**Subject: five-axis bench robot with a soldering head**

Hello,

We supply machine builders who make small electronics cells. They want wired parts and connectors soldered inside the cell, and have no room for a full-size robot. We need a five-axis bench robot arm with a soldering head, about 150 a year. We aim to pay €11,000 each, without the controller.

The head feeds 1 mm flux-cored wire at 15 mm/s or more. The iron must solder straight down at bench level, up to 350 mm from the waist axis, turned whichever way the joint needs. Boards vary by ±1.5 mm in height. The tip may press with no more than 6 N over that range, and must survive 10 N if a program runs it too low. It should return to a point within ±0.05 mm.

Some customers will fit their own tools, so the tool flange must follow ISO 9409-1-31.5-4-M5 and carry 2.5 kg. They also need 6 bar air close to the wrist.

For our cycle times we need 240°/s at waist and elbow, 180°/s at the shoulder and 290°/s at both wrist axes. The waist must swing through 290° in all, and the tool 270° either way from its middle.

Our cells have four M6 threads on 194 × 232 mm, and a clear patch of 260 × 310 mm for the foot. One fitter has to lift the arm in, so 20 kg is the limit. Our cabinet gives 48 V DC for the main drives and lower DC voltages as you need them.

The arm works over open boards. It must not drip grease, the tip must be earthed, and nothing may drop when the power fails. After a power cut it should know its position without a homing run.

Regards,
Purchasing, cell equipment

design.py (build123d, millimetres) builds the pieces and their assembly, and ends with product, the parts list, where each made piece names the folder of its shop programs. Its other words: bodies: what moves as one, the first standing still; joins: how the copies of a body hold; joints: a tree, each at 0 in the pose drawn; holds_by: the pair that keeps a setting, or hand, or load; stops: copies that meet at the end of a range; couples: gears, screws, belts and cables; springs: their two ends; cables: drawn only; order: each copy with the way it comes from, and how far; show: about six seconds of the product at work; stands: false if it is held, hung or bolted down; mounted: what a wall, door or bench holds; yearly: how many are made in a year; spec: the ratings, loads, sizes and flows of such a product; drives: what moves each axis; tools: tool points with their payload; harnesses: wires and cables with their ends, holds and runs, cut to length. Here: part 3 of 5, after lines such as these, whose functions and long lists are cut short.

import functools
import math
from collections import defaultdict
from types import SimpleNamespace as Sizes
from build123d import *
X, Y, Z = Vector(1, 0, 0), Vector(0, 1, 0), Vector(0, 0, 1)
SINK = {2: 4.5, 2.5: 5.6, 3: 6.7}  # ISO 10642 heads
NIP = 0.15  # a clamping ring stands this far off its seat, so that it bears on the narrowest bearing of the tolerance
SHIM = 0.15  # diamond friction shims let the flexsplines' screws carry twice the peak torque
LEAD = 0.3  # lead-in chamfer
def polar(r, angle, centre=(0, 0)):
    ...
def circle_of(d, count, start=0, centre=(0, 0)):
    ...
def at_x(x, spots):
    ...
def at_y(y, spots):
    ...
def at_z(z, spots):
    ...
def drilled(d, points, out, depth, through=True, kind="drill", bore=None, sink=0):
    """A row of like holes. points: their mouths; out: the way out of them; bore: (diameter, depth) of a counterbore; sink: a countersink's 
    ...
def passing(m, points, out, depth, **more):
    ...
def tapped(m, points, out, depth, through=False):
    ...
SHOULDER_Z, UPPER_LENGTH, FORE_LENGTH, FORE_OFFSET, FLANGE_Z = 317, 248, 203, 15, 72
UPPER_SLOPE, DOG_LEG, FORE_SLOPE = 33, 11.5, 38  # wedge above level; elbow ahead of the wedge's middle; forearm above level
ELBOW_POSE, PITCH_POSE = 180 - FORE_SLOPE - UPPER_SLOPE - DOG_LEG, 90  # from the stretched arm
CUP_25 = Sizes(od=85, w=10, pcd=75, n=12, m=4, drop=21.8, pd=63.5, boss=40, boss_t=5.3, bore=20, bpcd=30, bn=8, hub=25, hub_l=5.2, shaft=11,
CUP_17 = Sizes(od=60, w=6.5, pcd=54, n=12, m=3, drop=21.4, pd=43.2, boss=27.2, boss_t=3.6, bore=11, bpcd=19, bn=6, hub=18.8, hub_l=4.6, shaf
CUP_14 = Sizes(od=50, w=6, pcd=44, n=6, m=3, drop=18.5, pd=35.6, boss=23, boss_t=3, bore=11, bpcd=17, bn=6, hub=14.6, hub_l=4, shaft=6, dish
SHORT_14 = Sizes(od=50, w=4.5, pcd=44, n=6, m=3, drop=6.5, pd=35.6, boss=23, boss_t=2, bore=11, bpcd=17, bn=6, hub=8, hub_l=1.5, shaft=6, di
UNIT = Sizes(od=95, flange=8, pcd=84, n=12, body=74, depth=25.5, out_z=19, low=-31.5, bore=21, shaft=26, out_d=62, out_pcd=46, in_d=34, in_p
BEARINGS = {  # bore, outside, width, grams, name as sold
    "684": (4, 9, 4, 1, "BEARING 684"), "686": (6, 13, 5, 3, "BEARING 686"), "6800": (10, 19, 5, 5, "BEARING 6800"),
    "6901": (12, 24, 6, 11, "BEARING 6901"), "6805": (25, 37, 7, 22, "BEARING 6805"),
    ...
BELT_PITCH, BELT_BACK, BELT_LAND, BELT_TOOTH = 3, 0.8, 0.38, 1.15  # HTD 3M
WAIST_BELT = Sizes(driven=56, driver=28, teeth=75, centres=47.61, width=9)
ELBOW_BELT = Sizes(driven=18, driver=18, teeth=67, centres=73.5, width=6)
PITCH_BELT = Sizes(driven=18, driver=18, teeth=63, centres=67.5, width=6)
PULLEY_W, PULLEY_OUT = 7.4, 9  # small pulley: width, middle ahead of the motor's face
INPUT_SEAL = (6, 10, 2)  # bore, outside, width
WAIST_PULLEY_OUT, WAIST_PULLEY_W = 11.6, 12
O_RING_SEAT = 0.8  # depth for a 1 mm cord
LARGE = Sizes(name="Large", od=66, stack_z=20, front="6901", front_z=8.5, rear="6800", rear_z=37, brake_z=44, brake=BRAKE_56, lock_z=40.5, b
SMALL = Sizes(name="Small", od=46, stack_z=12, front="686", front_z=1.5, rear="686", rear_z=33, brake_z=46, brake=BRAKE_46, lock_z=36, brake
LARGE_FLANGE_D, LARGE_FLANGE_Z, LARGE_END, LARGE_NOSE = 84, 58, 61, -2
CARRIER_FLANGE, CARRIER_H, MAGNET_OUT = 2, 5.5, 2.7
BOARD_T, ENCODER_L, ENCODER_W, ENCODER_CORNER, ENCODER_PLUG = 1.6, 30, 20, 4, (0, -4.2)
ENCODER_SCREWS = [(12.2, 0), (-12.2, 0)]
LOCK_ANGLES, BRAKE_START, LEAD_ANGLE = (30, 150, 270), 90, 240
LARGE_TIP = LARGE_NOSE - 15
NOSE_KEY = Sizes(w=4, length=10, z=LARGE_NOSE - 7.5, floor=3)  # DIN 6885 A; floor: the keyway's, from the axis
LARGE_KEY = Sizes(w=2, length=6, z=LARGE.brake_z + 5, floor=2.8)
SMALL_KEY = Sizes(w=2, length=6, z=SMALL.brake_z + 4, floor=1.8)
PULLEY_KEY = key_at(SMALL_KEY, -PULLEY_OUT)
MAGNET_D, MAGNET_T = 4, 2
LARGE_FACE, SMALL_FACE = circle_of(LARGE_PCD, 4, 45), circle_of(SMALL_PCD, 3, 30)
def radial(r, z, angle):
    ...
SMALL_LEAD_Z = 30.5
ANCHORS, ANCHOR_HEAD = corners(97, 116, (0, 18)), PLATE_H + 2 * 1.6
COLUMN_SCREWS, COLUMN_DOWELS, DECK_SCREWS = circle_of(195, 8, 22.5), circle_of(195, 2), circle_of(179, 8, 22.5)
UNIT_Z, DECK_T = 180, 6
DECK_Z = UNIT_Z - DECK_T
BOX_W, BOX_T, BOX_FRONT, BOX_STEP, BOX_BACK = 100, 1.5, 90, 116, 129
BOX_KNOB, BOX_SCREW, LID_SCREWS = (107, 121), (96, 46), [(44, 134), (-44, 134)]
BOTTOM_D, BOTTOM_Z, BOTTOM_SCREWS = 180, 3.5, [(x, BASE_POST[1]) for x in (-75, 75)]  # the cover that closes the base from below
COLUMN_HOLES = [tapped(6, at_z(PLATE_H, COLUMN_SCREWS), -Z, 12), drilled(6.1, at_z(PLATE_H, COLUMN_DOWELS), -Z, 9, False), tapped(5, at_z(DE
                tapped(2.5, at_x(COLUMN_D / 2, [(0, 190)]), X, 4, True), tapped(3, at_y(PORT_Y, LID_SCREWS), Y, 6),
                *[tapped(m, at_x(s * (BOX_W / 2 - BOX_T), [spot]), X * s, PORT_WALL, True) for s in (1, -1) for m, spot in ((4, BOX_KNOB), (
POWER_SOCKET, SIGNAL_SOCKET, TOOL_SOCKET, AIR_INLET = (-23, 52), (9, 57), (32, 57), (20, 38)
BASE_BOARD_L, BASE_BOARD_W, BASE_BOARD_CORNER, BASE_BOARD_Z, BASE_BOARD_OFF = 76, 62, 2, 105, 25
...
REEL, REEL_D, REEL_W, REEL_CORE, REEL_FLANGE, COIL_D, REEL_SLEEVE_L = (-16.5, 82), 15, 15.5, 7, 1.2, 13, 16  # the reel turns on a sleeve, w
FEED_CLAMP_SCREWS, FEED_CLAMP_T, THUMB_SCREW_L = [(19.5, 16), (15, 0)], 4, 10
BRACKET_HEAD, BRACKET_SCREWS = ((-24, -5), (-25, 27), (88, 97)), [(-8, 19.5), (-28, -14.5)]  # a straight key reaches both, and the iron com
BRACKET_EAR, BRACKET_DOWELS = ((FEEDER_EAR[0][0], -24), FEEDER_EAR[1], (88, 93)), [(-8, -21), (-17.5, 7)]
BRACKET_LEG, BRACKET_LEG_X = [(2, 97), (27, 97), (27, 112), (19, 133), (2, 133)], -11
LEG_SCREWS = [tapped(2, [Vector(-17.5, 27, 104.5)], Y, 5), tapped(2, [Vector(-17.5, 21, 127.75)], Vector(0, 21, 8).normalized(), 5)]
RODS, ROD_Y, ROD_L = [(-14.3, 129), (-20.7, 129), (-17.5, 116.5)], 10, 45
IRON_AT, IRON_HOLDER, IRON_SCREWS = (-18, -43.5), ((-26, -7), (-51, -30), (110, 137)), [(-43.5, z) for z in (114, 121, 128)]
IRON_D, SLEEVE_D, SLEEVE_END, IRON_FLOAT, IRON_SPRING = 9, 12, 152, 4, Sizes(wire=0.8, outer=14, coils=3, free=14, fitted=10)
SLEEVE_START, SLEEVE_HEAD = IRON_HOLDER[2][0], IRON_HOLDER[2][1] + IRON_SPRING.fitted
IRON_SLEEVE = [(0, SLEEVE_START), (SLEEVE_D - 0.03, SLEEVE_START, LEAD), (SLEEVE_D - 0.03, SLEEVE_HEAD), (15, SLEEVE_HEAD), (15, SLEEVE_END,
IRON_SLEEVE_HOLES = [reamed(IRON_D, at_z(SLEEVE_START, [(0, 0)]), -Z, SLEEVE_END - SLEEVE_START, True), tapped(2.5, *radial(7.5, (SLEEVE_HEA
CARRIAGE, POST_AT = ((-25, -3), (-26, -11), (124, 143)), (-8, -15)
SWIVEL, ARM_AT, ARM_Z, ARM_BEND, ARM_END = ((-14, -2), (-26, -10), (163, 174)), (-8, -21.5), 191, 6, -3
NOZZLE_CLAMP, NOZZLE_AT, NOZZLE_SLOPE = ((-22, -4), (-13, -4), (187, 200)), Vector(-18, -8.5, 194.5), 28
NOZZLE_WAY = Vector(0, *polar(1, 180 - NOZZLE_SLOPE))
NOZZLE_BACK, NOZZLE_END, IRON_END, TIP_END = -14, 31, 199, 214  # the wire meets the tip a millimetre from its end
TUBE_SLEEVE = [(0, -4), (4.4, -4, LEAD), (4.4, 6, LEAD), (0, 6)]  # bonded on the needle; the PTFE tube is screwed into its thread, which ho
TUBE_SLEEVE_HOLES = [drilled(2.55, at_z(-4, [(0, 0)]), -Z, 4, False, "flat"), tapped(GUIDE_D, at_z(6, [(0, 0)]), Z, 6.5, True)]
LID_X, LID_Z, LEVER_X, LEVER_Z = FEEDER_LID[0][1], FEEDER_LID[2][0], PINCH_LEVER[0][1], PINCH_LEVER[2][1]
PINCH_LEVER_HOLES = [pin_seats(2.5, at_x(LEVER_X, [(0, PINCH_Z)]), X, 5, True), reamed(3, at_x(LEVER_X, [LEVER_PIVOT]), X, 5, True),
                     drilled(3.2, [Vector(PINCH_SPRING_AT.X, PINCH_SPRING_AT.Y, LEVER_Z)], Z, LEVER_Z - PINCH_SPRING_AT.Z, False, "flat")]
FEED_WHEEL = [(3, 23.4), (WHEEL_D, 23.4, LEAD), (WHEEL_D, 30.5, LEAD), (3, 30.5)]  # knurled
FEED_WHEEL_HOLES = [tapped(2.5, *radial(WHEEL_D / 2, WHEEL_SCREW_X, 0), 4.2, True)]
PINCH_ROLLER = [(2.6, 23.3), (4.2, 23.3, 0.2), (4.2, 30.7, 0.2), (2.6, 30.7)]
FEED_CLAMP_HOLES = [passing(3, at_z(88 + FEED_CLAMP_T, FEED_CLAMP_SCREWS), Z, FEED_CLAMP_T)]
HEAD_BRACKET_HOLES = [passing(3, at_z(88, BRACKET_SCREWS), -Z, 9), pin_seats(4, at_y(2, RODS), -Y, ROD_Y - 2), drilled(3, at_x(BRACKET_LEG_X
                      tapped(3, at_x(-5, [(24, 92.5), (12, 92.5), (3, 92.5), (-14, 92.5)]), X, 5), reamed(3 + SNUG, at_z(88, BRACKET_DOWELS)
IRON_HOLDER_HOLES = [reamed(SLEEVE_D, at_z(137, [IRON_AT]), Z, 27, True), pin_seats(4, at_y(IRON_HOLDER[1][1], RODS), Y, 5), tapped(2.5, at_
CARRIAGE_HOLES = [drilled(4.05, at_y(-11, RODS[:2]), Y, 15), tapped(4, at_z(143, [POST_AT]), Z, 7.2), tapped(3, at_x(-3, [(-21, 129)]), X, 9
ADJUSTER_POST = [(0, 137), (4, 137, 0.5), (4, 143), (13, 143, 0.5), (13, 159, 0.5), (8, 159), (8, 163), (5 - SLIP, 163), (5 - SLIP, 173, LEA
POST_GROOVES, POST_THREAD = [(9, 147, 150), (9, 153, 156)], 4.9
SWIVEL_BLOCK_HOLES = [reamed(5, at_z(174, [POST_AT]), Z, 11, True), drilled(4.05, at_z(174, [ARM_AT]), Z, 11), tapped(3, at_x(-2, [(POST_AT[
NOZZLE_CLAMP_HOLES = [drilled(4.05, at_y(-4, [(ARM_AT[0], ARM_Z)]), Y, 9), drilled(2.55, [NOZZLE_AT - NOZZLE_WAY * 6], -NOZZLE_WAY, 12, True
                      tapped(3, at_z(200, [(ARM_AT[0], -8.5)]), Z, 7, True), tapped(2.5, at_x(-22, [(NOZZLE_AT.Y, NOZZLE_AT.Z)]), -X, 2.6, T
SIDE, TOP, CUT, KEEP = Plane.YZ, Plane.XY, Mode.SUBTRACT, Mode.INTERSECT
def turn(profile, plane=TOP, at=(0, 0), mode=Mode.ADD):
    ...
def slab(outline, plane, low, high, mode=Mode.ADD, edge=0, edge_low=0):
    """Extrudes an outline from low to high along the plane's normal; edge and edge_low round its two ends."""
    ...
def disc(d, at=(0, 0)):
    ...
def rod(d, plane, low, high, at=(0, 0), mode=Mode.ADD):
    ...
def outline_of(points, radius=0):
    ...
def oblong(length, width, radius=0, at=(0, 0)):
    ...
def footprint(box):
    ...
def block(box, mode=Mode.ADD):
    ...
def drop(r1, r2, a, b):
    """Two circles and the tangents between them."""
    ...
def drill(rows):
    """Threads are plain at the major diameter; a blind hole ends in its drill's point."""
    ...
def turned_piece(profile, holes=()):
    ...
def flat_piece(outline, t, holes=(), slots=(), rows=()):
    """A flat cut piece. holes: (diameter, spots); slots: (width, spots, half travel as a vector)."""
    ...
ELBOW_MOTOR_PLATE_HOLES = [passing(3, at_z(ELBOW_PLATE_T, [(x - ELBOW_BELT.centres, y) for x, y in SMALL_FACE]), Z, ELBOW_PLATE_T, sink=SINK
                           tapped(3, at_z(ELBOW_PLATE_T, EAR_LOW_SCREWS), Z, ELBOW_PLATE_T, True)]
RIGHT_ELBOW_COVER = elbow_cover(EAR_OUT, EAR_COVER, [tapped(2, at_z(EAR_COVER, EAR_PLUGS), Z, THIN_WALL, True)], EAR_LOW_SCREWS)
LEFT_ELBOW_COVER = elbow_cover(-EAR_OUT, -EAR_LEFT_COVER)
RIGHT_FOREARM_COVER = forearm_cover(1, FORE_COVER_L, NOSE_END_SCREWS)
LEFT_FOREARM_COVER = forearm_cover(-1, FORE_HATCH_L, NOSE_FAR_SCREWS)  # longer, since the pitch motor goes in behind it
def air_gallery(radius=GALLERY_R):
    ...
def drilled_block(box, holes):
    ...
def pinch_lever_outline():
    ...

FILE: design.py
def make_pinch_lever():
    with BuildPart() as lever:
        slab(pinch_lever_outline(), TOP, *PINCH_LEVER[2])
        drill(PINCH_LEVER_HOLES)
    return lever.part


def coil_spring(spring):
    return make_ring(spring.outer - 2 * spring.wire, spring.outer, spring.fitted)


def make_pinch_spring():
    return coil_spring(PINCH_SPRING)


def make_feed_wheel():
    return turned_piece(FEED_WHEEL, FEED_WHEEL_HOLES)


def make_pinch_roller():
    return turned_piece(PINCH_ROLLER)


def feed_clamp_outline():
    return drop(5, 3.5, *FEED_CLAMP_SCREWS)


def make_feed_clamp():
    with BuildPart() as clamp:
        slab(feed_clamp_outline(), TOP, FEEDER[2][1], FEEDER[2][1] + FEED_CLAMP_T)
        drill(FEED_CLAMP_HOLES)
    return clamp.part


def bracket_outline():
    with BuildSketch() as side:
        add([footprint(BRACKET_HEAD[1:]), outline_of(BRACKET_LEG)])
        fillet(side.vertices().sort_by_distance(BRACKET_LEG[0])[0], 3.2)  # a cutter's radius
    return side.sketch


def make_head_bracket():
    with BuildPart() as bracket:
        slab(bracket_outline(), SIDE, BRACKET_HEAD[0][0], BRACKET_LEG_X)
        block(BRACKET_HEAD)
        block(BRACKET_EAR)
        drill(HEAD_BRACKET_HOLES)
    return bracket.part


def make_iron_holder():
    return drilled_block(IRON_HOLDER, IRON_HOLDER_HOLES)


def sleeve_slot():
    return drop(1.3, 1.3, (0, IRON_SCREWS[0][1] + 0.05), (0, IRON_SCREWS[-1][1] + IRON_FLOAT - 0.05))


def make_iron_sleeve():
    with BuildPart() as sleeve:
        turn(IRON_SLEEVE)
        slab(sleeve_slot(), SIDE, IRON_D / 2 - 1, SLEEVE_D / 2, CUT)
        drill(IRON_SLEEVE_HOLES)
    return sleeve.part


def make_iron_spring():
    return coil_spring(IRON_SPRING)


def make_tube_sleeve():
    return turned_piece(TUBE_SLEEVE, TUBE_SLEEVE_HOLES)


def make_carriage():
    return drilled_block(CARRIAGE, CARRIAGE_HOLES)


def make_adjuster_post():
    with BuildPart() as post:
        turn(ADJUSTER_POST)
        for d, low, high in POST_GROOVES:
            turn([(d, low), (2 * d, low), (2 * d, high), (d, high)], mode=CUT)
    return post.part


def make_swivel_block():
    return drilled_block(SWIVEL, SWIVEL_BLOCK_HOLES)


def make_nozzle_clamp():
    return drilled_block(NOZZLE_CLAMP, NOZZLE_CLAMP_HOLES)


def make_nozzle_arm():
    start = Vector(*ARM_AT, SWIVEL[2][0] + 1)
    with BuildPart() as arm:
        with BuildLine():
            FilletPolyline(start, (*ARM_AT, ARM_Z), (ARM_AT[0], ARM_END, ARM_Z), radius=ARM_BEND)
        with BuildSketch(Plane(start)):
            Circle(2)
        sweep()
    return arm.part


# ---- Bought parts
HEADS = {"Screw": {2: 3.8, 2.5: 4.5, 3: 5.5, 4: 7, 5: 8.5, 6: 10}, "Button screw": {2.5: 4.7, 3: 5.7, 4: 7.6}}
STANDARDS = {"Screw": "ISO4762", "Button screw": "ISO7380", "Countersunk screw": "ISO10642", "Set screw": "ISO4026"}


def make_screw(kind, m, length):
    if kind == "Screw":
        top, key, head = m, 0.8 * m, [(m, 0), (HEADS[kind][m], 0), (HEADS[kind][m], m, 0.1 * m)]
    elif kind == "Button screw":
        d = HEADS[kind][m]
        top, key, head = 0.55 * m, 0.6 * m, [(m, 0), (d, 0), (d, 0.08 * m), (0.9 * d, 0.23 * m), (0.68 * d, 0.43 * m), (0.42 * d, 0.55 * m)]
    elif kind == "Countersunk screw":
        top, key, head = 0, 0.65 * m, [(m, (m - SINK[m]) / 2), (SINK[m], 0)]
    else:
        top, key, head = 0, 0.5 * m, [(m, 0)]
    with BuildPart() as screw:
        turn([(0, -length), (m, -length, 0.12 * m), *head, (0, top)])
        with BuildSketch(TOP.offset(top)):
            RegularPolygon(key / 2, 6, major_radius=False)
        extrude(amount=-0.45 * m, mode=CUT)
    return screw.part


def make_anchor_screw():
    return make_screw("Screw", 6, ANCHOR_HEAD)


def make_ring(bore, outside, thickness):
    return turned_piece([(bore, 0), (outside, 0), (outside, thickness), (bore, thickness)])


def make_pin(d, length):
    return turned_piece([(0, 0), (d, 0, 0.2), (d, length, 0.2), (0, length)])


def make_key(key):
    with BuildPart() as bar:
        with BuildSketch():
            SlotOverall(key.length, key.w)
        extrude(amount=key.w)
        chamfer(bar.edges().filter_by(Plane.XY), 0.2)
    return bar.part


def make_o_ring(bore):
    with BuildPart() as ring:
        Torus(bore / 2 + 0.5, 0.5)
    return ring.part


def make_manifold_o_ring():
    groove = air_gallery(GALLERY_SEAL_R).outer_wire()
    with BuildPart() as ring:
        with BuildSketch(Plane(groove @ 0, z_dir=groove % 0)):
            Circle(0.5)
        sweep(path=groove)
    return ring.part


def make_friction_shim(cup, outside):
    return flat_piece(disc(outside), SHIM, [(cup.bore + 0.3, [(0, 0)]), (cup.m + 0.5, circle_of(cup.bpcd, cup.bn))])


def make_bearing_ring(name, outer):
    """The outer ring is drawn with its seals and its balls, which run in the inner ring's groove."""
    bore, outside, width = BEARINGS[name][:3]
    split, ball = bore + 0.3 * (outside - bore), 0.12 * (outside - bore)
    groove = [(split, width / 2 - ball), (split - ball, width / 2 - ball), (split - ball, width / 2 + ball), (split, width / 2 + ball)]
    if not outer:
        return turned_piece([(bore, 0, 0.2), (split, 0), *groove, (split, width), (bore, width, 0.2)])
    lip, balls = outside - split + bore, [(d + 0.1, z + math.copysign(0.03, width / 2 - z)) for d, z in groove[::-1]]
    return turned_piece([(split + 0.1, 0.3), (lip, 0.3), (lip, 0), (outside, 0, 0.2), (outside, width, 0.2), (lip, width), (lip, width - 0.3), (split + 0.1, width - 0.3), *balls])


def make_shaft_seal(bore, outside, width):
    return turned_piece([(bore + 1.5, 0), (outside, 0, LEAD), (outside, width, LEAD), (outside - 2, width), (outside - 2, 1.2), (bore + 3, 1.2), (bore + 3, width - 1), (bore, width - 1), (bore, width - 1.6)])


def make_input_seal():
    bore, outside, width = INPUT_SEAL
    return turned_piece([(bore + 1, 0), (outside, 0, 0.2), (outside, width, 0.2), (outside - 1.2, width), (outside - 1.2, 0.8), (bore + 1.4, 0.8), (bore + 1.4, width - 0.3), (bore, width - 0.3), (bore, width - 0.7)])


def make_standoff(m, length, male):
    with BuildPart() as post:
        with BuildSketch():
            RegularPolygon(HEADS["Screw"][m] / 2, 6, major_radius=False)
        extrude(amount=length)
        rod(m, TOP, max(length - 10, 0), length, mode=CUT)
        if male:
            rod(m, TOP, -7, 0)
        elif length > 10:
            rod(m, TOP, 0, 10, mode=CUT)
    return post.part


def make_stator(motor):
    """Stack and end windings; the large one has its three leads as a flat tail."""
    with BuildPart() as stator:
        outer, inner = motor.od - 2 * motor.rim, motor.gap_d + 2.6
        turn([(motor.gap_d, 0), (inner, 0), (inner, -motor.ends, 1), (outer, -motor.ends, 1), (outer, 0), (motor.od, 0), (motor.od, motor.stack), (outer, motor.stack),
              (outer, motor.stack + motor.ends, 1), (inner, motor.stack + motor.ends, 1), (inner, motor.stack), (motor.gap_d, motor.stack)])
        with Locations((0, 0, -motor.ends), (0, 0, motor.stack + motor.ends)):
            with PolarLocations((outer + inner) / 4, motor.slots, 180 / motor.slots):
                Box((outer - inner) / 2 + 1, 0.8, 1.5 * motor.ends, mode=CUT)
        if motor.tail:
            slab(Rot(0, 0, LEAD_ANGLE) * oblong(3, 4.8, at=(outer / 2, 0)), TOP, motor.stack + 1, motor.stack + 2.6)
            slab(Rot(0, 0, LEAD_ANGLE) * oblong(1.4, 4.8, 0.6, (outer / 2 + 0.9, 0)), TOP, motor.stack + 2, motor.tail)
    return stator.part


def make_rotor(motor):
    with BuildPart() as rotor:
        outer = motor.gap_d - 2 * motor.gap
        turn([(motor.bore, -motor.over), (outer, -motor.over), (outer, motor.stack + motor.over), (motor.bore, motor.stack + motor.over)])
        with PolarLocations(outer / 2, motor.poles):
            Box((outer - motor.bore) / 2, 0.5, 6 * motor.stack, mode=CUT)
    return rotor.part


def make_brake(brake):
    """Coil body and armature plate, on three sleeves."""
    with BuildPart() as body:
        low = brake.disc + brake.plate
        turn([(brake.hub + 1, brake.disc), (brake.od - 1, brake.disc), (brake.od - 1, low), (brake.od, low), (brake.od, brake.length, 0.5), (brake.hub + 1, brake.length)])
        for spot in circle_of(brake.pcd, 3, BRAKE_START):
            rod(4.8, TOP, 0, brake.disc, spot)
            rod(3.2, TOP, 0, brake.length, spot, CUT)
    return body.part


def make_brake_disc(brake):
    with BuildPart() as rotor:
        turn([(brake.bore, 0), (brake.pcd - 7, 0), (brake.pcd - 7, brake.disc), (brake.hub, brake.disc), (brake.hub, brake.hub_l), (brake.bore, brake.hub_l)])
        block(((0, brake.bore / 2 + 1), (-1, 1), (0, brake.hub_l)), CUT)
    return rotor.part


def make_circular_spline(cup):
    return turned_piece([(cup.pd + 0.1, 0), (cup.od, 0, 0.5), (cup.od, cup.w, 0.5), (cup.pd + 0.1, cup.w)], [drilled(cup.m + 0.5, at_z(cup.w, circle_of(cup.pcd, cup.n)), Z, cup.w)])


def make_flexspline(cup):
    d, t, low = cup.pd - 0.3, 0.012 * cup.pd, -cup.drop
    return turned_piece([(cup.bore, low), (cup.boss, low), (cup.boss, low + t), (d - t, low + t, 3 * t), (d - t, -t), (d, 0), (d, cup.w), (d - 3 * t, cup.w), (d - 3 * t, low + 2 * t, 2.4 * t),
                         (cup.boss, low + 2 * t), (cup.boss, low + cup.boss_t), (cup.bore, low + cup.boss_t)], [drilled(cup.m + 0.5, at_z(low + cup.boss_t, circle_of(cup.bpcd, cup.bn)), Z, cup.boss_t)])


def make_wave_generator(cup):
    """Its hub points into the cup; that of the short cup points to the motor."""
    with BuildPart() as plug:
        race, d = 0.82 * cup.pd, 0.95 * cup.pd
        turn([(0, 0), (d, 0, LEAD), (d, cup.w, LEAD), (race + 2, cup.w), (race + 2, cup.w / 2), (race - 2, cup.w / 2), (race - 2, cup.w), (0, cup.w)])
        with Locations((0, 0, cup.w / 2)):
            with PolarLocations(race / 2, 23):
                Cylinder(1.2, cup.w * 0.6)
        rod(cup.hub, TOP, *((cup.w, cup.w + cup.hub_l) if cup is SHORT_14 else (-cup.hub_l, 0)))
        rod(cup.shaft, TOP, -cup.hub_l, cup.w + cup.hub_l, mode=CUT)
        if cup.dish:
            rod(19, TOP, cup.w - cup.dish, cup.w, mode=CUT)
        if cup is CUP_25:
            block(((0, cup.shaft / 2 + 1.8), (-2, 2), (-cup.hub_l, cup.w)), CUT)
        elif cup is SHORT_14:
            block(((FLAT_AT, 4), (-2, 2), (0, cup.w)))
        else:
            drill([tapped(3, *radial(cup.hub / 2, -cup.hub_l / 2, a), (cup.hub - cup.shaft) / 2, True) for a in GENERATOR_SCREWS])
            block(((0, cup.shaft / 2 + 1), (-1, 1), (-cup.hub_l, cup.w)), CUT)
    return plug.part


def make_waist_reducer():
    return turned_piece([(UNIT.shaft + 0.9, -UNIT.depth), (UNIT.body, -UNIT.depth, 0.8), (UNIT.body, 0), (UNIT.od, 0), (UNIT.od, UNIT.flange), (UNIT.body, UNIT.flange), (UNIT.body, UNIT.out_z - 1, 0.8),
                         (UNIT.out_d + 0.9, UNIT.out_z - 1), (UNIT.out_d + 0.9, 2), (UNIT.shaft + 0.9, 2)], [drilled(3.5, at_z(UNIT.flange, circle_of(UNIT.pcd, UNIT.n)), Z, UNIT.flange)])


UNIT_OUTPUT_HOLES = drilled(4, at_z(UNIT.out_z, circle_of(UNIT.out_pcd, 8)), Z, 6, False, "flat")
UNIT_INPUT_HOLES = drilled(3, at_z(UNIT.low, circle_of(UNIT.in_pcd, 6)), -Z, 4.5, False, "flat")


def make_waist_reducer_output():
    return turned_piece([(UNIT.shaft + 0.9, 2.3), (UNIT.out_d, 2.3, 0.5), (UNIT.out_d, UNIT.out_z, 0.2), (UNIT.shaft + 0.9, UNIT.out_z)], [UNIT_OUTPUT_HOLES])


def make_waist_reducer_input():
    return turned_piece([(UNIT.bore, UNIT.low), (UNIT.in_d, UNIT.low), (UNIT.in_d, -UNIT.depth - 0.4), (UNIT.shaft, -UNIT.depth - 0.4), (UNIT.shaft, UNIT.out_z + 1, 0.5), (UNIT.bore, UNIT.out_z + 1, 0.5)], [UNIT_INPUT_HOLES])


def pitch_radius(teeth):
    return teeth * BELT_PITCH / (2 * math.pi)


def pulley_teeth(teeth, low, high):
    tip = pitch_radius(teeth) - BELT_LAND
    with BuildSketch() as wheel:
        Circle(tip)
        with PolarLocations(tip, teeth):
            SlotOverall(2.6, 2.2, mode=CUT)
    slab(wheel.sketch, TOP, low, high)


def make_small_pulley(flanges=(1, -1)):
    with BuildPart() as pulley:
        pulley_teeth(ELBOW_BELT.driver, -PULLEY_W / 2, PULLEY_W / 2)
        for s in flanges:
            rod(20, TOP, s * 3.35, s * PULLEY_W / 2)
        rod(6, TOP, -PULLEY_W, PULLEY_W, mode=CUT)
        rod(3, SIDE, 0, 10, mode=CUT)
        block(((0, 4), (-1, 1), (-PULLEY_W, PULLEY_W)), CUT)
    return pulley.part


def make_plain_pulley():
    """Has no flanges, so that the slackened belt slides on and off."""
    return make_small_pulley(flanges=())


def make_waist_motor_pulley():
    with BuildPart() as pulley:
        pulley_teeth(WAIST_BELT.driver, -4.8, 4.8)
        for s in (1, -1):
            rod(31, TOP, s * 4.8, s * 5.6)
        rod(20, TOP, 0, WAIST_PULLEY_OUT + LARGE_NOSE)
        rod(CUP_25.shaft, TOP, -10, 10, mode=CUT)
        block(((0, CUP_25.shaft / 2 + 1.8), (-2, 2), (-10, 10)), CUT)
    return pulley.part


WAIST_PULLEY_HOLES = passing(3, at_z(-WAIST_PULLEY_W, circle_of(UNIT.in_pcd, 6)), -Z, WAIST_PULLEY_W)


def make_waist_pulley():
    with BuildPart() as pulley:
        pulley_teeth(WAIST_BELT.driven, -WAIST_PULLEY_W, 0)
        turn([(UNIT.in_d, 0), (42, 0), (42, 3), (UNIT.in_d, 3)])
        rod(UNIT.bore, TOP, -WAIST_PULLEY_W, 0, mode=CUT)
        drill([WAIST_PULLEY_HOLES])
    return pulley.part


def belt_run(belt):
    """Pitch radii of the driven pulley (at the origin) and the driver (on +x), the lean of the straight runs, and their length."""
    r1, r2 = pitch_radius(belt.driven), pitch_radius(belt.driver)
    lean = math.asin((r1 - r2) / belt.centres)
    return r1, r2, lean, belt.centres * math.cos(lean)


def belt_point(belt, s, h):
    """s along the pitch line, clockwise from the top of the driven pulley, and h outside it."""
    r1, r2, a, run = belt_run(belt)
    wrap = r2 * (math.pi - 2 * a)
    if s < run:
        return (r1 + h) * math.sin(a) + s * math.cos(a), (r1 + h) * math.cos(a) - s * math.sin(a)
    if s < run + wrap:
        return polar(r2 + h, 90 - math.degrees(a + (s - run) / r2), (belt.centres, 0))
    s -= run + wrap
    if s < run:
        return belt.centres + (r2 + h) * math.sin(a) - s * math.cos(a), -(r2 + h) * math.cos(a) - s * math.sin(a)
    return polar(r1 + h, math.degrees(a - (s - run) / r1) - 90)


def groove_angles(belt):
    """Where a groove of the driven and of the driving pulley must point to take the belt's teeth."""
    r1, r2, a, run = belt_run(belt)
    return (90 - math.degrees(a + BELT_PITCH / 2 / r1)) % (360 / belt.driven), 90 - math.degrees(a + (BELT_PITCH / 2 - run % BELT_PITCH) / r2)


def make_belt(belt):
    r1, r2, _, _ = belt_run(belt)
    tooth = [(-1, 0), (-0.8, 0.7), (-0.35, BELT_TOOTH), (0.35, BELT_TOOTH), (0.8, 0.7), (1, 0)]
    with BuildPart() as loop:
        slab(drop(r1 + BELT_BACK, r2 + BELT_BACK, (0, 0), (belt.centres, 0)), TOP, -belt.width / 2, belt.width / 2)
        slab(outline_of([belt_point(belt, (k + 0.5) * BELT_PITCH + u, -BELT_LAND - h) for k in range(belt.teeth) for u, h in tooth]), TOP, -belt.width, belt.width, CUT)
    return loop.part


def make_buffer(height, edge):
    return turned_piece([(0, -5), (5, -5, 0.5), (5, 0), (10, 0), (10, height, edge), (0, height)])


def make_stop_pad():
    return drilled_block(STOP_PAD, [])

def make_socket(thread, collar, out, tail, pins):
    """A round socket that goes through the panel from inside, so that it comes out with its harness; z = 0 is the panel's outer face."""
    with BuildPart() as socket:
        turn([(0, -tail), (thread, -tail), (thread, -BOX_T - 3), (collar, -BOX_T - 3), (collar, -BOX_T), (thread, -BOX_T), (thread, 4.5), (thread - 1, 4.5),
              (thread - 1, out, 0.4), (thread - 4, out), (thread - 4, 2), (thread - 7, 2), (thread - 7, out - 1), (0, out - 1)])
        inner = (pins - 3) // 3
        spots = circle_of(thread - 9.5, pins - inner) + circle_of(thread / 2 - 5, inner)
        drill([drilled(thread / 18, at_z(out - 1, spots), Z, 4, False, "flat")])
    return socket.part


def make_panel_nut(thread, across, thickness):
    return flat_piece(outline_of(circle_of(across / math.cos(math.pi / 6), 6, 30)), thickness, [(thread, [(0, 0)])])


def make_air_bulkhead():
    return turned_piece([(3, -12), (10, -12), (10, 0), (14, 0), (14, 4, 0.5), (9, 4), (9, 9), (3, 9)])


def make_air_fitting():
    return turned_piece([(2, -3.5), (5, -3.5), (5, 0), (9, 0), (9, 13, 0.5), (7, 13), (7, 15), (3, 15), (3, 3), (2, 3)])


def make_gland():
    with BuildPart() as gland:
        turn([(0, -5), (6, -5), (6, 0), (7.6, 0), (7.6, 10, 1.5), (0, 10)])
        slab(outline_of(circle_of(9.2, 6)), TOP, 0, 3)
        rod(3.4, TOP, -5, 10, mode=CUT)
    return gland.part


def make_line_clip():
    with BuildPart() as clip:
        turn([(0, -5), (3, -5), (3, 0), (5, 0), (5, 2), (3, 3), (3, 8), (5, 9), (5, 11, 0.6), (0, 11)])
    return clip.part


def make_harness_clip(bore, height):
    with BuildPart() as clip:
        turn([(0, -3.2), (3.06, -3.2, 0.5), (3.06, 0), (4.6, 0), (4.6, 0.8), (3, 0.8), (3, height), (0, height)])
        rod(bore + 1.6, SIDE, -2, 2, (0, height))
        rod(bore, SIDE, -2, 2, (0, height), CUT)
    return clip.part


def make_hose_comb():
    with BuildPart() as socket:
        block(((MANIFOLD_STEP, MANIFOLD_X[1]), (-4, 0), (-MANIFOLD_H + 0.5, -1)))
        drill([drilled(2.4, at_y(-4, [(MANIFOLD_STEP + 4 + 5 * k, -3.5) for k in range(5)]), -Y, 3, False, "flat")])
    return socket.part


def make_lever_screw():
    with BuildPart() as screw:
        turn([(0, -9), (2, -9, 0.2), (2, -5), (3 - 0.03, -5), (3 - 0.03, 0), (5, 0), (5, 2, LEAD), (0, 2)])
        slab(outline_of(circle_of(2.3, 6)), TOP, 0.7, 2, CUT)
    return screw.part


def make_thumb_screw(length, head, high):
    with BuildPart() as screw:
        turn([(0, -length), (3, -length, LEAD), (3, 0), (head / 2 + 1, 0), (head / 2 + 1, high - 3), (head, high - 3, 0.4), (head, high, 0.8), (0, high)])
        with Locations((0, 0, high)):
            with PolarLocations(head / 2, 16):
                Cylinder(0.3, 6, mode=CUT)
    return screw.part


def make_reel():
    inner = REEL_W - REEL_FLANGE
    return turned_piece([(5.3, 0), (REEL_D, 0), (REEL_D, REEL_FLANGE), (REEL_CORE, REEL_FLANGE), (REEL_CORE, inner), (REEL_D, inner), (REEL_D, REEL_W), (5.3, REEL_W)])


def make_solder_coil():
    return make_ring(REEL_CORE, COIL_D, REEL_W - 2 * REEL_FLANGE)


def make_feed_motor():
    return turned_piece([(0, FEED_MOTOR_END), (FEED_MOTOR_D, FEED_MOTOR_END, 0.5), (FEED_MOTOR_D, WHEEL_ROOM - 0.5), (3.1, WHEEL_ROOM - 0.5), (3.1, 14), (0, 14)])


def make_feed_motor_shaft():
    with BuildPart() as shaft:
        turn([(0, 14.5), (2.97, 14.5, 0.2), (2.97, 30.5, 0.2), (0, 30.5)])
        block(((MOTOR_FLAT, 2), (-2, 2), (WHEEL_ROOM, 31)), CUT)
    return shaft.part


def make_iron():
    with BuildPart() as iron:
        turn([(0, SLEEVE_START), (IRON_D, SLEEVE_START, 0.5), (IRON_D, SLEEVE_END), (8, SLEEVE_END), (8, IRON_END, 0.8), (0, IRON_END)])
        slab(outline_of(circle_of(13, 6)), TOP, SLEEVE_END, SLEEVE_END + 5)
    return iron.part


def make_iron_tip():
    return turned_piece([(0, IRON_END), (5, IRON_END), (5, IRON_END + 3), (0.8, TIP_END), (0, TIP_END)])


def make_nozzle():
    return turned_piece([(1.2, NOZZLE_BACK + 2), (2.1, NOZZLE_BACK), (2.5, NOZZLE_BACK), (2.5, NOZZLE_END - 3), (1.6, NOZZLE_END), (1.2, NOZZLE_END)])


HERE, ALONG_X, FLIP = Location(), SIDE.location, Rot(0, 180, 0)
SHOULDER = Pos(0, 0, SHOULDER_Z)
UPPER = SHOULDER * Rot(UPPER_SLOPE, 0, 0)
FORE = Pos((UPPER * Pos(0, *ELBOW_AXIS)).position) * Rot(-FORE_SLOPE, 0, 0)
WRIST = FORE * Pos(0, *WRIST_AXIS) * Rot(90 + PITCH_POSE, 0, 0)
EARS, NOSE = UPPER * ALONG_X * EAR, FORE * ALONG_X * Pos(*WRIST_AXIS)
MOTOR_FRAMES = {"waist": Pos(0, WAIST_MOTOR_Y, WAIST_MOTOR_Z) * Rot(180, 0, 0), "shoulder": SHOULDER * ALONG_X * Pos(0, 0, SHOULDER_MOTOR_X),
                "elbow": EARS * Pos(-ELBOW_BELT.centres, 0, ELBOW_MOTOR_X) * FLIP, "pitch": NOSE * Pos(PITCH_BELT.centres, 0, PITCH_MOTOR_X) * Rot(0, 0, 30) * FLIP}
WHEEL_FRAME, PINCH_FRAME = WRIST * Pos(0, 0, WHEEL_Z) * ALONG_X * Rot(0, 0, -90), WRIST * Pos(0, 0, PINCH_Z) * ALONG_X
LEVER_FRAME = WRIST * Pos(0, *LEVER_PIVOT) * ALONG_X
PANEL = Plane((0, BOX_BACK, 0), X, -Y).location  # its z points into the column
PLACES, BODIES, JOINS, FASTENERS = defaultdict(list), defaultdict(list), [], {}


def up(z):
    return Pos(0, 0, z)


def aimed(point, way):
    return Plane(point, z_dir=way).location


def clocked(frame, way):
    """The frame, turned about its z until its x points this way."""
    return Plane(frame.position, way, turned(frame, Z)).location


class Bench:
    """Fits pieces to a body, and notes their places, joins and order. Places and ways are given in the bench's frame."""

    def __init__(self, body, frame=HERE, steps=None):
        self.body, self.frame, self.steps = body, frame, [] if steps is None else steps

    def on(self, body, frame=None):
        return Bench(body, frame or self.frame, self.steps)

    def copy(self, name, place=HERE, body=None):
        PLACES[name].append(self.frame * place)
        BODIES[body or self.body].append(f"{name}-{len(PLACES[name])}")
        return BODIES[body or self.body][-1]

    def step(self, copies, way=None, travel=100, **more):
        self.steps.append({"put": copies, **({"from": turned(self.frame, way), "travel": travel} if way else {}), **more})
        return copies

    def put(self, name, place=HERE, way=None, travel=100, **joins):
        return self.several(name, [place], way, travel, **joins)[0]

    def several(self, name, places, way, travel=100, **joins):
        copies = self.step([self.copy(name, place) for place in places], way, travel)
        JOINS.extend([copy, other, kind] for copy in copies for kind, other in joins.items())
        return copies

    def screws(self, kind, m, length, points, out, travel=100):
        name = f"{kind} M{m}x{length}"
        FASTENERS[name] = (kind, m, length)
        return self.several(name, [aimed(p, out) for p in points], out, travel)

    def bearing(self, size, z, way, inner, outer, shaft=None, seat=None):
        """inner, outer: the bodies of its rings; shaft, seat: the copies that they are pressed on."""
        rings = self.step([self.copy(f"Bearing {size} inner ring", up(z), inner), self.copy(f"Bearing {size} outer ring", up(z), outer)], way)
        JOINS.extend([ring, other, "press"] for ring, other in zip(rings, (shaft, seat)) if other)
        return rings

    def take(self, name, group, way=None, travel=150, **more):
        self.steps.append({"group": name, "steps": group.steps})
        self.step(["@" + name], way, travel, **more)


def press(one, other):
    JOINS.append([one, other, "press"])


def bond(ring, shaft):
    """With a retaining compound that lets go under a puller."""
    JOINS.append([ring, shaft, "glue"])


def belt_grooves(belt, frame):
    return [turned(frame, Vector(*polar(1, angle))) for angle in groove_angles(belt)]


def in_keyway(key):
    return Pos(key.floor, 0, key.z) * Rot(0, 90, 0)


def fit_motor(axis, motor, stator, body, clock=None):
    """A motor with its brake and encoder. Gives the benches of its housing and of its shaft."""
    frame, spin, size = MOTOR_FRAMES[axis], axis + " rotor", motor.name
    fixed, cover, shaft = Bench(body, frame), Bench(body, frame), Bench(spin, clocked(frame, clock) if clock else frame)
    turning, key = fixed.on(spin, shaft.frame), LARGE_KEY if motor is LARGE else SMALL_KEY
    housing = fixed.put(size + " housing")
    front, _ = fixed.bearing(motor.front, motor.front_z, Z, spin, body, seat=housing)
    fixed.put(stator + " stator", up(motor.stack_z), Z, glue=housing)
    if motor is SMALL:
        fixed.put("Lead grommet", aimed((-20.2, 0, SMALL_LEAD_Z), -X), -X, press=housing)
    brake_top = motor.brake_z + motor.brake.length
    spindle = shaft.put(size + " shaft")
    shaft.put(stator + " rotor", up(motor.stack_z), Z, glue=spindle)
    shaft.put("Encoder magnet", up(brake_top + MAGNET_OUT - MAGNET_T), Z, glue=spindle)
    fixed.take(axis + " motor shaft", shaft, Z)
    rear, _ = cover.bearing(motor.rear, motor.rear_z, -Z, spin, body, seat=cover.put(size + " shield"))
    fixed.take(axis + " motor shield", cover, Z)
    if motor is LARGE:
        press(front, spindle)
    bond(rear if motor is LARGE else front, spindle)
    for angle in LOCK_ANGLES:
        fixed.screws("Countersunk screw", 2.5, 6, *radial(motor.od / 2 - 0.2, motor.lock_z, angle))
    turning.step([turning.copy("Brake key", in_keyway(key))], path=[turned(turning.frame, way) for way in (X * 3, Z * 60)])
    turning.put(size + " brake disc", up(motor.brake_z), Z)
    fixed.put(size + " brake", up(motor.brake_z), Z)
    fixed.put(size + " encoder carrier", up(brake_top), Z)
    fixed.screws("Screw", 3, motor.brake_screw, at_z(brake_top + CARRIER_FLANGE, circle_of(motor.brake.pcd, 3, BRAKE_START)), Z)
    fixed.put("Encoder board", up(brake_top + CARRIER_H), Z)
    fixed.screws("Screw", 2, 5, at_z(brake_top + CARRIER_H + BOARD_T, ENCODER_SCREWS), Z)
    if motor is LARGE:
        fixed.put("Motor seal", up(7) * FLIP, -Z, press=housing)
        turning.put("Shaft key", in_keyway(NOSE_KEY), X)
    return fixed, turning


def fit_end_screw(shaft, z):
    shaft.put("End washer", up(z - 1.2), -Z)
    shaft.screws("Button screw", 4, 8, at_z(z - 1.2, [(0, 0)]), -Z)


def fit_small_pulley(shaft, key, name="Small pulley"):
    """The key drives; the set screw bears on it, and only keeps the pulley in its place."""
    out = Z * math.copysign(1, key.z)
    shaft.step([shaft.copy("Hub key", in_keyway(key))], path=[turned(shaft.frame, way) for way in (X * 3, out * 60)])
    shaft.put(name, up(key.z), out)
    shaft.screws("Set screw", 3, 3, [(key.floor + key.w + 3, 0, key.z)], X, 50)


def fit_belt(bench, name, place, body):
    bench.step([bench.copy(name, place, body)], in_place="threaded")  # looped over the motor's pulley and slid onto the other, with the motor moved in


def fit_waist(line):
    belt = up(WAIST_MOTOR_Z + WAIST_PULLEY_OUT) * Rot(0, 0, -90)
    driven, driver = belt_grooves(WAIST_BELT, belt)
    deck = Bench("base")
    shaft = deck.on("waist input", clocked(up(UNIT_Z), driven))
    deck.put("Waist plate")
    deck.step([deck.copy("Waist reducer", up(UNIT_Z)), deck.copy("Waist reducer output", up(UNIT_Z), "turret"), shaft.copy("Waist reducer input")], Z)
    deck.screws("Screw", 3, 14, at_z(UNIT_Z + UNIT.flange, circle_of(UNIT.pcd, UNIT.n)), Z)
    shaft.put("Waist pulley", up(UNIT.low), -Z)
    shaft.screws("Screw", 3, 16, moved(up(UNIT.low), WAIST_PULLEY_HOLES.points), -Z)
    stop = deck.put("Stop block", HERE, Z)
    deck.screws("Screw", 6, 20, at_z(DECK_Z, STOP_SCREWS), -Z)
    deck.several("Stop pad", [Pos(STOP_BLOCK[0][1], 0), Pos(STOP_BLOCK[0][0] - STOP_PAD[0][1], 0)], Z, glue=stop)
    deck.several("Motor standoff", map(Pos, at_z(DECK_Z - WAIST_POST_L, WAIST_POSTS)), -Z)
    deck.screws("Button screw", 4, 12, at_z(UNIT_Z, WAIST_POSTS), Z)
    motor, rotor = fit_motor("waist", LARGE, "Large", "base", driver)
    motor.on("base", HERE).put("Waist motor plate", up(WAIST_MOTOR_Z), Z)
    motor.screws("Button screw", 4, 10, at_z(-WAIST_MOTOR_PLATE_T, LARGE_FACE), -Z)
    rotor.put("Waist motor pulley", up(-WAIST_PULLEY_OUT), -Z)
    fit_end_screw(rotor, -WAIST_PULLEY_OUT - 5.6)
    deck.take("waist motor", motor, -Z)
    fit_belt(deck, "Waist belt", belt, "base")
    deck.screws("Button screw", 4, 10, at_z(WAIST_MOTOR_Z, WAIST_POSTS), -Z, 40)
    line.take("waist drive", deck, path=[(0, 0, 25), (0, 12, 0), (0, 0, 160)])
    line.screws("Screw", 5, 16, at_z(UNIT_Z, DECK_SCREWS), Z)
    turret = Bench("turret")
    turret.put("Stop pin", Pos(0, -STOP_R, TURRET_Z + STOP_PIN_IN - STOP_PIN_L), -Z, press=turret.put("Turret"))
    turret.put("Large harness clip", clocked(aimed((-CHEEK_WEB, *CHEEK_CLIP), -X), Z), -X, press="Turret-1")
    turret.on("turret", TURRET_LID).put("Buffer", Pos(*DECK_BUFFER), Z)
    for x, y in TURRET_POSTS:
        turret.step([turret.copy("Tie post", Pos(x, y, TURRET_POST_Z))], path=[Z * 7.5, X * -x, Z * 200])
    line.take("turret", turret, Z)
    turret = line.on("turret")
    turret.screws("Screw", 4, 12, TURRET_HOLES[0].points, Z, 200)
    turret.put("Cable tube", HERE, Z, 250)
    turret.screws("Screw", 2, 6, CABLE_TUBE_HOLES[0].points, Z, 200)


def fit_stub(fork, name, place, spring_z):
    """The stub slides into its bearing by hand, with the wave spring on its journal."""
    stub = Bench(fork.body, fork.frame)
    copy = stub.put(name + " stub", place)
    stub.put(name + " wave spring", up(spring_z), Z)
    fork.take(name.lower() + " stub", stub, -Z)
    return copy


def fit_shoulder(line):
    arm = Bench("upper arm", UPPER)
    casting = arm.put("Upper arm")
    arm.on("upper arm", EARS).put("Medium harness clip", Pos(*EAR_CLIP, -EAR_CHANNEL) * FLIP, -Z, press=casting)
    arm.several("Tie post", [aimed(p, -Z) for p in ARM_POSTS], -Z, 150)
    drum, fixed = arm.on("upper arm", UPPER * ALONG_X), arm.on("turret", SHOULDER * ALONG_X)
    ring, _ = drum.bearing("6814", SHOULDER_BEARING_X, Z, "turret", "upper arm", seat=casting)
    drum.put("Shoulder shim", up(SHOULDER_WEB), Z)
    drum.put("Shoulder flexspline", up(SHOULDER_SEAT), Z)
    drum.screws("Screw", 4, 12, at_z(SHOULDER_BOSS + CUP_25.boss_t, circle_of(CUP_25.bpcd, CUP_25.bn)), Z)
    bond(ring, fixed.put("Shoulder carrier", HERE, Z))
    fixed.put("Shoulder circular spline", up(SHOULDER_SEAT), Z)
    fixed.put("Shoulder O-ring", up(SPLINE_TOP + O_RING_SEAT / 2), Z)
    fixed.put("Shoulder sleeve", HERE, Z)
    fixed.put("Pilot O-ring", up(SLEEVE_GROOVE.z), Z)
    line.take("upper arm", arm, Z)
    motor, rotor = fit_motor("shoulder", LARGE, "Large", "turret")
    rotor.put("Shoulder wave generator", up(LARGE_NOSE - CUP_25.w), -Z)
    fit_end_screw(rotor, LARGE_TIP - 0.2)
    fork = line.on("turret", SHOULDER * ALONG_X)
    fork.take("shoulder motor", motor, Z)
    fork.screws("Screw", 4, 80, at_z(CHEEK_STEP, circle_of(CUP_25.pcd, CUP_25.n)), Z, 120)
    fork.bearing("6810", -DRUM_END, -Z, "turret", "upper arm", seat=casting)
    fit_stub(fork, "Shoulder", FLIP, -CHEEK_IN)
    fork.screws("Screw", 4, 8, at_z(-CHEEK_STEP, STUB_SCREWS), -Z)
    for s in (1, -1):
        fork.several("Cover post", [aimed(p, Z * s) for p in at_z(s * CHEEK_WEB, STRAP_POSTS)], Z * s)


def fit_input(side, axis, cup, seat, clock, key, bearing, top):
    """From the circular spline outward: the input shaft with its keyed wave generator, the O-ring, the cap and its lip seal. Gives the shaft's bench."""
    name, spin = axis.capitalize(), axis + " input"
    side.put(name + " circular spline", up(seat) * Rot(0, 0, 30), Z)
    shaft, cap = Bench(spin, clocked(side.frame, clock)), Bench(side.body, side.frame)
    spindle = shaft.put(name + " input shaft")
    shaft.put("Hub key", in_keyway(key), X)
    shaft.put(name + " wave generator", up(seat), -Z)
    for angle in GENERATOR_SCREWS:
        shaft.screws("Set screw", 3, 4, *radial(cup.shaft / 2 - 0.01 + 4, seat - cup.hub_l / 2, angle))
    side.take(axis + " input shaft", shaft, Z)
    side.put(name + " O-ring", up(seat + cup.w + O_RING_SEAT / 2), Z)
    ring, _ = cap.bearing(*bearing, -Z, spin, side.body, seat=cap.put(name + " cap"))
    bond(ring, spindle)
    side.take(axis + " cap", cap, Z)
    side.put("Input seal", up(top) * FLIP, Z, press=name + " cap-1")
    return side.on(spin, shaft.frame)


def fit_elbow(line):
    belt = EARS * up(ELBOW_PULLEY) * Rot(0, 0, 180)
    driven, driver = belt_grooves(ELBOW_BELT, belt)
    arm, carrier, ears = Bench("forearm", FORE), Bench("upper arm", EARS), line.on("upper arm", EARS)
    casting, hub = arm.put("Forearm"), arm.on("forearm", FORE * ALONG_X)
    arm.on("forearm", NOSE).several("Small harness clip", [Pos(*spot, -NOSE_CHANNEL) * FLIP for spot in NOSE_CLIPS], -Z, press=casting)
    toward = Vector(0, *polar(1, BUFFER_ANGLE))
    arm.put("Elbow buffer", aimed(X * BUFFER_X + toward * HUB_R, toward), toward)
    arm.several("Gland", map(Pos, at_z(TOPSIDE, GLANDS)), Z)
    arm.put("Line clip", Pos(*LINE_CLIP, TOPSIDE), Z)
    arm.step([arm.copy("Air fitting", Pos(AIR_PORT[0], MANIFOLD_Y + AIR_PORT[1], UNDERSIDE + ARM_WALL))], path=[turned(FORE, Z * 16), X * -90])
    arm.step([arm.copy("Tie post", aimed(FORE_POST, -Z))], path=[turned(FORE, way) for way in (Z * -7.5, Y * -45, X * -90)])
    under = arm.on("forearm", FORE * Pos(0, MANIFOLD_Y, UNDERSIDE))
    under.put("Manifold O-ring", up(-O_RING_SEAT / 2), -Z)
    under.put("Hose comb", Pos(0, -MANIFOLD_L / 2), -Y, 150, glue=under.put("Manifold", HERE, -Z))
    under.screws("Countersunk screw", 2, 6, MANIFOLD_HOLES[0].points, -Z)
    under.screws("Countersunk screw", 2, 10, MANIFOLD_HOLES[1].points, -Z)
    under.screws("Set screw", 3, 4, MANIFOLD_HOLES[2].points, -Z)
    hub.put("Elbow shim", up(ELBOW_WEB), Z)
    hub.bearing("684", ELBOW_SPIGOT - 4, Z, "elbow input", "forearm", seat=hub.put("Elbow hub", HERE, Z))
    right, _ = hub.bearing("6808", ELBOW_WEB + 0.5, Z, "upper arm", "forearm", seat=casting)
    hub.bearing("6808", -HUB_END, -Z, "upper arm", "forearm", seat=casting)
    ring = carrier.put("Elbow carrier")
    carrier.put("Elbow seal", up(28.8 - 4), -Z, press=ring)
    bond(right, ring)
    hub.take("elbow carrier", carrier, Z)
    ears.take("forearm", arm, X)
    collar = ears.put("Elbow collar", HERE, X, 200)
    ears.put("Elbow pilot", HERE, Z)
    bond(collar, fit_stub(ears, "Elbow", HERE, -HUB_END - ELBOW_SPRING[2]))  # the collar only closes the gap; the bond keeps it off the forearm
    ears.screws("Screw", 3, 16, ELBOW_STUB_HOLES[0].points, -Z)
    hub = line.on("forearm", hub.frame)
    hub.put("Elbow shim", up(ELBOW_BOSS - SHIM), Z)
    hub.put("Elbow flexspline", up(ELBOW_SEAT), Z)
    hub.screws("Screw", 3, 20, at_z(ELBOW_SPIGOT, circle_of(CUP_17.bpcd, CUP_17.bn)), Z)
    shaft = fit_input(ears, "elbow", CUP_17, ELBOW_SEAT, driven, ELBOW_KEYS[0], ("686", ELBOW_CAP_BEARING), EAR_OUT - 0.5)
    ears.screws("Button screw", 3, 22, at_z(EAR_OUT, ELBOW_SCREWS), Z)
    fit_small_pulley(shaft, ELBOW_KEYS[1], "Plain pulley")
    motor, rotor = fit_motor("elbow", SMALL, "Elbow", "upper arm", driver)
    plate = motor.on("upper arm", EARS * up(ELBOW_MOTOR_X))
    plate.put("Elbow motor plate", HERE, Z)
    plate.screws("Countersunk screw", 3, 10, ELBOW_MOTOR_PLATE_HOLES[0].points, Z)
    fit_small_pulley(rotor, PULLEY_KEY)
    ears.take("elbow motor", motor, Z)
    fit_belt(line, "Elbow belt", belt, "upper arm")
    ears.screws("Button screw", 3, 10, at_z(EAR_OUT, ELBOW_PLATE_SCREWS), Z)


def fit_roll():
    wrist, shield, shaft, nose = Bench("wrist", WRIST), Bench("wrist", WRIST), Bench("roll rotor", WRIST), Bench("wrist", WRIST)
    housing, gear = wrist.put("Wrist housing"), up(ROLL_SEAT) * Rot(180, 0, 0)
    wrist.put("Encoder board", up(ROLL_BOARD_Z + BOARD_T) * Plane((0, 0, 0), Y, -Z).location, Z)
    wrist.screws("Screw", 2, 5, moved(up(BOARD_T), WRIST_HOUSING_HOLES[3].points), Z)
    wrist.put("Roll stator", up(ROLL_STACK_Z), Z, glue=housing)
    spindle, seat = shaft.put("Roll shaft"), shield.put("Roll shield")
    shaft.put("Roll rotor", up(ROLL_STACK_Z), -Z, glue=spindle)
    shaft.put("Encoder magnet", up(ROLL_MAGNET_Z), -Z, glue=spindle)
    for z in (ROLL_BEARING_Z + 4, ROLL_BEARING_Z):
        _, outer = shield.bearing("MR126", z, -Z, "roll rotor", "wrist", seat=seat)
        bond(outer, seat)  # in braking the wave generator thrusts away from the seat's shoulder
    shield.take("roll shaft", shaft, -Z)
    wrist.take("roll shield", shield, Z)
    wrist.put("Pitch O-ring", up(ROLL_PLATE - O_RING_SEAT / 2), Z)
    wrist.put("Roll circular spline", gear * Rot(0, 0, 30), Z)
    wrist.screws("Screw", 3, 14, at_z(ROLL_SEAT, ROLL_SCREWS), Z)
    rotor, output = wrist.on("roll rotor"), nose.on("tool")
    rotor.put("Roll wave generator", gear, Z)
    rotor.put("Washer M3", up(ROLL_SEAT), Z)
    rotor.screws("Button screw", 3, 6, at_z(ROLL_SEAT + 0.5, [(0, 0)]), Z)
    ring, _ = nose.bearing("RB2508", ROLL_STEM, Z, "tool", "wrist", seat=nose.put("Roll housing"))
    nose.put("Roll ring", HERE, Z)
    nose.screws("Countersunk screw", 2, 8, ROLL_RING_HOLES[0].points, Z)
    press(ring, output.put("Tool flange", HERE, Z))
    output.several("Roll dowel", map(Pos, at_z(ROLL_HUB + NIP - 4, ROLL_DOWELS)), -Z, press="Tool flange-1")
    output.put("Clamp disc", HERE, -Z)
    output.put("Roll shim", up(ROLL_BOSS), -Z)
    output.put("Roll flexspline", gear, -Z)
    output.screws("Button screw", 3, 12, at_z(ROLL_BOSS - SHORT_14.boss_t, circle_of(SHORT_14.bpcd, SHORT_14.bn)), -Z)
    wrist.take("roll output", nose, Z)
    wrist.screws("Screw", 2.5, 10, at_z(ROLL_PLATE, ROLL_PLATE_SCREWS), Z)
    return wrist, housing


def fit_pitch(line):
    belt = NOSE * up(PITCH_PULLEY)
    driven, driver = belt_grooves(PITCH_BELT, belt)
    (wrist, housing), nose = fit_roll(), line.on("forearm", NOSE)
    drum = wrist.on("wrist", WRIST * ALONG_X)
    drum.bearing("684", PITCH_SPIGOT - 4, Z, "pitch input", "wrist", seat=housing)
    right, _ = drum.bearing("6708", 19, Z, "forearm", "wrist", seat=housing)
    drum.bearing("6805", -WRIST_HALF, -Z, "forearm", "wrist", seat=housing)
    bond(right, wrist.on("forearm", NOSE).put("Pitch carrier", HERE, Z))
    nose.take("wrist", wrist, -X)
    nose.put("Pitch pilot", HERE, Z)
    fit_stub(nose, "Pitch", HERE, -WRIST_HALF - PITCH_SPRING[2])
    nose.screws("Screw", 3, 14, PITCH_STUB_HOLES[0].points, -Z)
    drum = line.on("wrist", drum.frame)
    drum.put("Pitch shim", up(PITCH_WEB), Z)
    drum.put("Pitch flexspline", up(PITCH_SEAT), Z)
    drum.screws("Screw", 3, 8, at_z(PITCH_SPIGOT, circle_of(CUP_14.bpcd, CUP_14.bn)), Z)
    shaft = fit_input(nose, "pitch", CUP_14, PITCH_SEAT, driven, PITCH_KEYS[0], ("MR126", PITCH_CAP_BOSS), PITCH_CAP_TOP)
    nose.screws("Button screw", 3, 14, PITCH_CAP_HOLES[0].points, Z)
    fit_small_pulley(shaft, PITCH_KEYS[1], "Plain pulley")
    motor, rotor = fit_motor("pitch", SMALL, "Pitch", "forearm", driver)
    fit_small_pulley(rotor, PULLEY_KEY)
    nose.take("pitch motor", motor, -Z)
    fit_belt(line, "Pitch belt", belt, "forearm")
    line.on("forearm", FORE).screws("Button screw", 3, 8, at_x(BELT_FLOOR, PITCH_MOTOR_SCREWS), X)

def fit_covers(line):
    for s, side, elbow, forearm in ((1, "Right", RIGHT_ELBOW_COVER, RIGHT_FOREARM_COVER), (-1, "Left", LEFT_ELBOW_COVER, LEFT_FOREARM_COVER)):
        cheek = line.on("turret", SHOULDER)
        cheek.put("Cover strap", ALONG_X * up(STRAP_X if s > 0 else -STRAP_X - STRAP_T), X * s)
        cheek.screws("Button screw", 4, 8, at_x(s * (STRAP_X + STRAP_T), STRAP_POSTS), X * s)
        cheek.put(side + " shoulder cover", HERE, X * s)
        cheek.put("Cover tab", Pos(s * TAB_X, 0), -Y)
        cheek.screws("Screw", 2, 14, [(s * TAB_X + x, TAB_FRONT + 1.5, z) for x, z in TAB_SCREWS], -Y)
        cheek.screws("Button screw", 2.5, 12, at_x(s * (COVER_OUT + COVER_PAD_H), COVER_SCREWS), X * s)
        ears, nose = line.on("upper arm", EARS), line.on("forearm", NOSE)
        ears.put(side + " elbow cover", HERE, Z * s)
        ears.screws("Button screw", 3, 14 if s > 0 else 10, elbow.holes[0].points, Z * s)
        nose.put(side + " forearm cover", HERE, Z * s)
        nose.screws("Countersunk screw", 2, 10, forearm.holes[0].points, Z * s)
    ears.several("Cover pad", [up(EAR_COVER) * pad for pad in EAR_PADS], Z)
    ears.screws("Screw", 2, 3, at_z(EAR_COVER + EAR_PAD[2], EAR_PLUGS), Z)
    for body, row in (("base", COLUMN_HOLES[3]), ("turret", TURRET_HOLES[7]), ("turret", TURRET_HOLES[8])):  # origin marks
        line.on(body).screws("Button screw", 2.5, 4, row.points, row.out)
    lid = line.on("turret", TURRET_LID)
    lid.step([lid.copy("Turret lid")], path=[turned(TURRET_LID, way) for way in (Z, Y * 150)])
    lid.screws("Button screw", 3, 6, at_z(LID_T, TURRET_LID_SCREWS), Z, 20)
    line.put("Bottom cover", up(BOTTOM_Z - LID_T), -Z)
    line.screws("Button screw", 3, 6, at_z(BOTTOM_Z - LID_T, BOTTOM_SCREWS), -Z)
    hatch = line.on("upper arm", UPPER * ARM_HATCH)
    hatch.put("Arm hatch", HERE, Z, 40)
    hatch.screws("Button screw", 3, 6, at_z(LID_T, HATCH_SCREWS), Z, 20)


def fit_panel(line):
    panel = Bench("base")
    sheet, inside = panel.put("Connector panel"), panel.on("base", PANEL)
    for name, m, spot in (("Power socket", 32, POWER_SOCKET), ("Signal socket", 16, SIGNAL_SOCKET), ("Tool socket", 16, TOOL_SOCKET)):
        inside.put(name, Pos(*spot) * FLIP, Z)
        inside.put(f"Panel nut M{m}", Pos(*spot) * FLIP, -Z)
    inside.put("Air bulkhead", Pos(*AIR_INLET) * FLIP, -Z)
    inside.put("Panel nut M10", Pos(*AIR_INLET, BOX_T), Z)
    board = panel.on("base", PANEL * Pos(0, BASE_BOARD_Z))
    board.several("Board standoff", map(Pos, at_z(0, BASE_BOARD_SCREWS)), -Z, press=sheet)
    board.put("Base board", up(BASE_BOARD_OFF), Z)
    board.screws("Button screw", 3, 6, at_z(BASE_BOARD_OFF + BOARD_T, BASE_BOARD_SCREWS), Z)
    line.take("connector panel", panel, Y)
    for s in (1, -1):
        line.screws("Screw", 4, 8, at_x(s * BOX_W / 2, [BOX_KNOB]), X * s)
        line.screws("Button screw", 3, 8, at_x(s * BOX_W / 2, [BOX_SCREW]), X * s)
    line.put("Battery lid", HERE, Y)
    line.screws("Button screw", 3, 6, at_y(BOX_STEP, LID_SCREWS), Y)


def fit_feeder():
    feeder, lever, roller = Bench("tool", WRIST), Bench("pinch lever", WRIST), Bench("pinch roller", PINCH_FRAME)
    wheel, reel = feeder.on("feed", WHEEL_FRAME), feeder.on("tool", WRIST * aimed((FEEDER_TAIL[0][1], *REEL), X))
    feeder.several("Bracket dowel", map(Pos, at_z(FEEDER[2][1] - 5, BRACKET_DOWELS)), Z, press=feeder.put("Feeder block"))
    feeder.put("Line clip", aimed(HEAD_POST, -Y), -Y)
    wheel.step([wheel.copy("Feed motor", body="tool"), wheel.copy("Feed motor shaft")], -Z)
    wheel.put("Feed wheel", HERE, Z)
    wheel.screws("Set screw", 2.5, 3, [(MOTOR_FLAT + 3, 0, WHEEL_SCREW_X)], X)
    roller.put("Pinch tyre", up(WHEEL_ROOM + 0.5), Z, press=roller.put("Pinch roller"))
    lever.on("pinch lever", PINCH_FRAME).put("Roller pin", up(LEVER_X - 12), Z, press=lever.put("Pinch lever"))
    lever.take("pinch roller", roller, -X)
    feeder.take("pinch lever", lever, X)
    feeder.put("Lever screw", aimed((LID_X, *LEVER_PIVOT), X), X)
    feeder.put("Pinch spring", Pos(PINCH_SPRING_AT), Z)
    feeder.put("Feeder lid", HERE, Z)
    feeder.screws("Countersunk screw", 2, 10, at_x(LID_X, FEEDER_LID_SCREWS), X)
    feeder.screws("Set screw", 2.5, 3, at_z(WIRE_Z - GUIDE_D / 2 - 3, [GUIDE_SCREW]), -Z)
    reel.put("Reel sleeve", HERE, Z)
    reel.step([reel.copy("Reel"), reel.copy("Solder coil", up(REEL_FLANGE))], Z)
    reel.put("Washer M3", up(REEL_SLEEVE_L), Z)
    reel.put("Reel screw", up(REEL_SLEEVE_L + 0.5), Z)
    return feeder


def fit_iron():
    """Bracket, iron and nozzle are built and aimed on the bench."""
    unit, iron = Bench("tool", WRIST), Bench("iron", WRIST * Pos(*IRON_AT))
    bracket = unit.put("Head bracket")
    for row in LEG_SCREWS:
        unit.screws("Screw", 2, 4, row.points, row.out)
    rods = unit.several("Slide rod", [aimed(p, -Y) for p in at_y(ROD_Y, RODS)], -Y, press=bracket)
    unit.put("Carriage", HERE, -Y)
    unit.screws("Set screw", 3, 10, [(RODS[0][0] + 2 + 10, -21, RODS[0][1])], X)
    holder = unit.put("Iron holder", HERE, -Y)
    for bar in rods:
        press(bar, holder)
    iron.put("Iron sleeve")
    iron.step([iron.copy("Iron"), iron.copy("Iron tip")], Z)
    iron.screws("Set screw", 2.5, 3, IRON_SLEEVE_HOLES[1].points, X)
    unit.put("Iron spring", Pos(*IRON_AT, IRON_HOLDER[2][1]), Z)
    unit.take("iron", iron, Z)
    unit.screws("Button screw", 2.5, 6, IRON_HOLDER_HOLES[2].points, X)
    unit.put("Adjuster post", Pos(*POST_AT), Z)
    unit.put("Swivel block", HERE, Z)
    unit.put("Nozzle arm", HERE, Z)
    unit.screws("Set screw", 3, 4, [(POST_AT[0] + 2.48 + 4, POST_AT[1], 168.5), (ARM_AT[0] + 2 + 4, ARM_AT[1], 168.5)], X)
    unit.put("Nozzle clamp", HERE, Y)
    unit.screws("Set screw", 3, 8, [(ARM_AT[0], NOZZLE_AT.Y, ARM_Z + 2 + 8)], Z)
    unit.put("Nozzle", aimed(NOZZLE_AT, NOZZLE_WAY), -NOZZLE_WAY)
    unit.put("Tube sleeve", aimed(NOZZLE_AT + NOZZLE_WAY * NOZZLE_BACK, -NOZZLE_WAY), -NOZZLE_WAY, glue="Nozzle-1")
    unit.screws("Set screw", 2.5, 3, [NOZZLE_AT - X * (1.25 + 3)], -X)
    return unit


def fit_head(line):
    tool = line.on("tool", WRIST)
    tool.on("wrist").put("Line clip", aimed(WRIST_POST, -X), -X)
    tool.put("Flange dowel", Pos(*FLANGE_DOWEL[0], FLANGE_Z - 7), Z, press="Tool flange-1")
    tool.take("feeder", fit_feeder(), Z)
    tool.screws("Screw", 5, 12, at_z(FLANGE_Z + 5, FLANGE_SCREWS), Z)
    tool.put("Feed clamp", HERE, Z)
    tool.put("Thumb screw", Pos(FEED_CLAMP_HOLES[0].points[0]), Z)
    tool.put("Thumb screw", Pos(*FEED_CLAMP_SCREWS[1], WHEEL_Z + FEED_MOTOR_D / 2 + THUMB_SCREW_L), Z)  # its tip holds the feed motor, and its shoulder stands clear
    tool.take("iron unit", fit_iron(), Z)
    tool.screws("Screw", 3, 14, at_z(BRACKET_HEAD[2][1], BRACKET_SCREWS[:1]), Z)
    tool.screws("Screw", 3, 10, at_z(BRACKET_EAR[2][1], BRACKET_SCREWS[1:]), Z)


LINE = Bench("base")
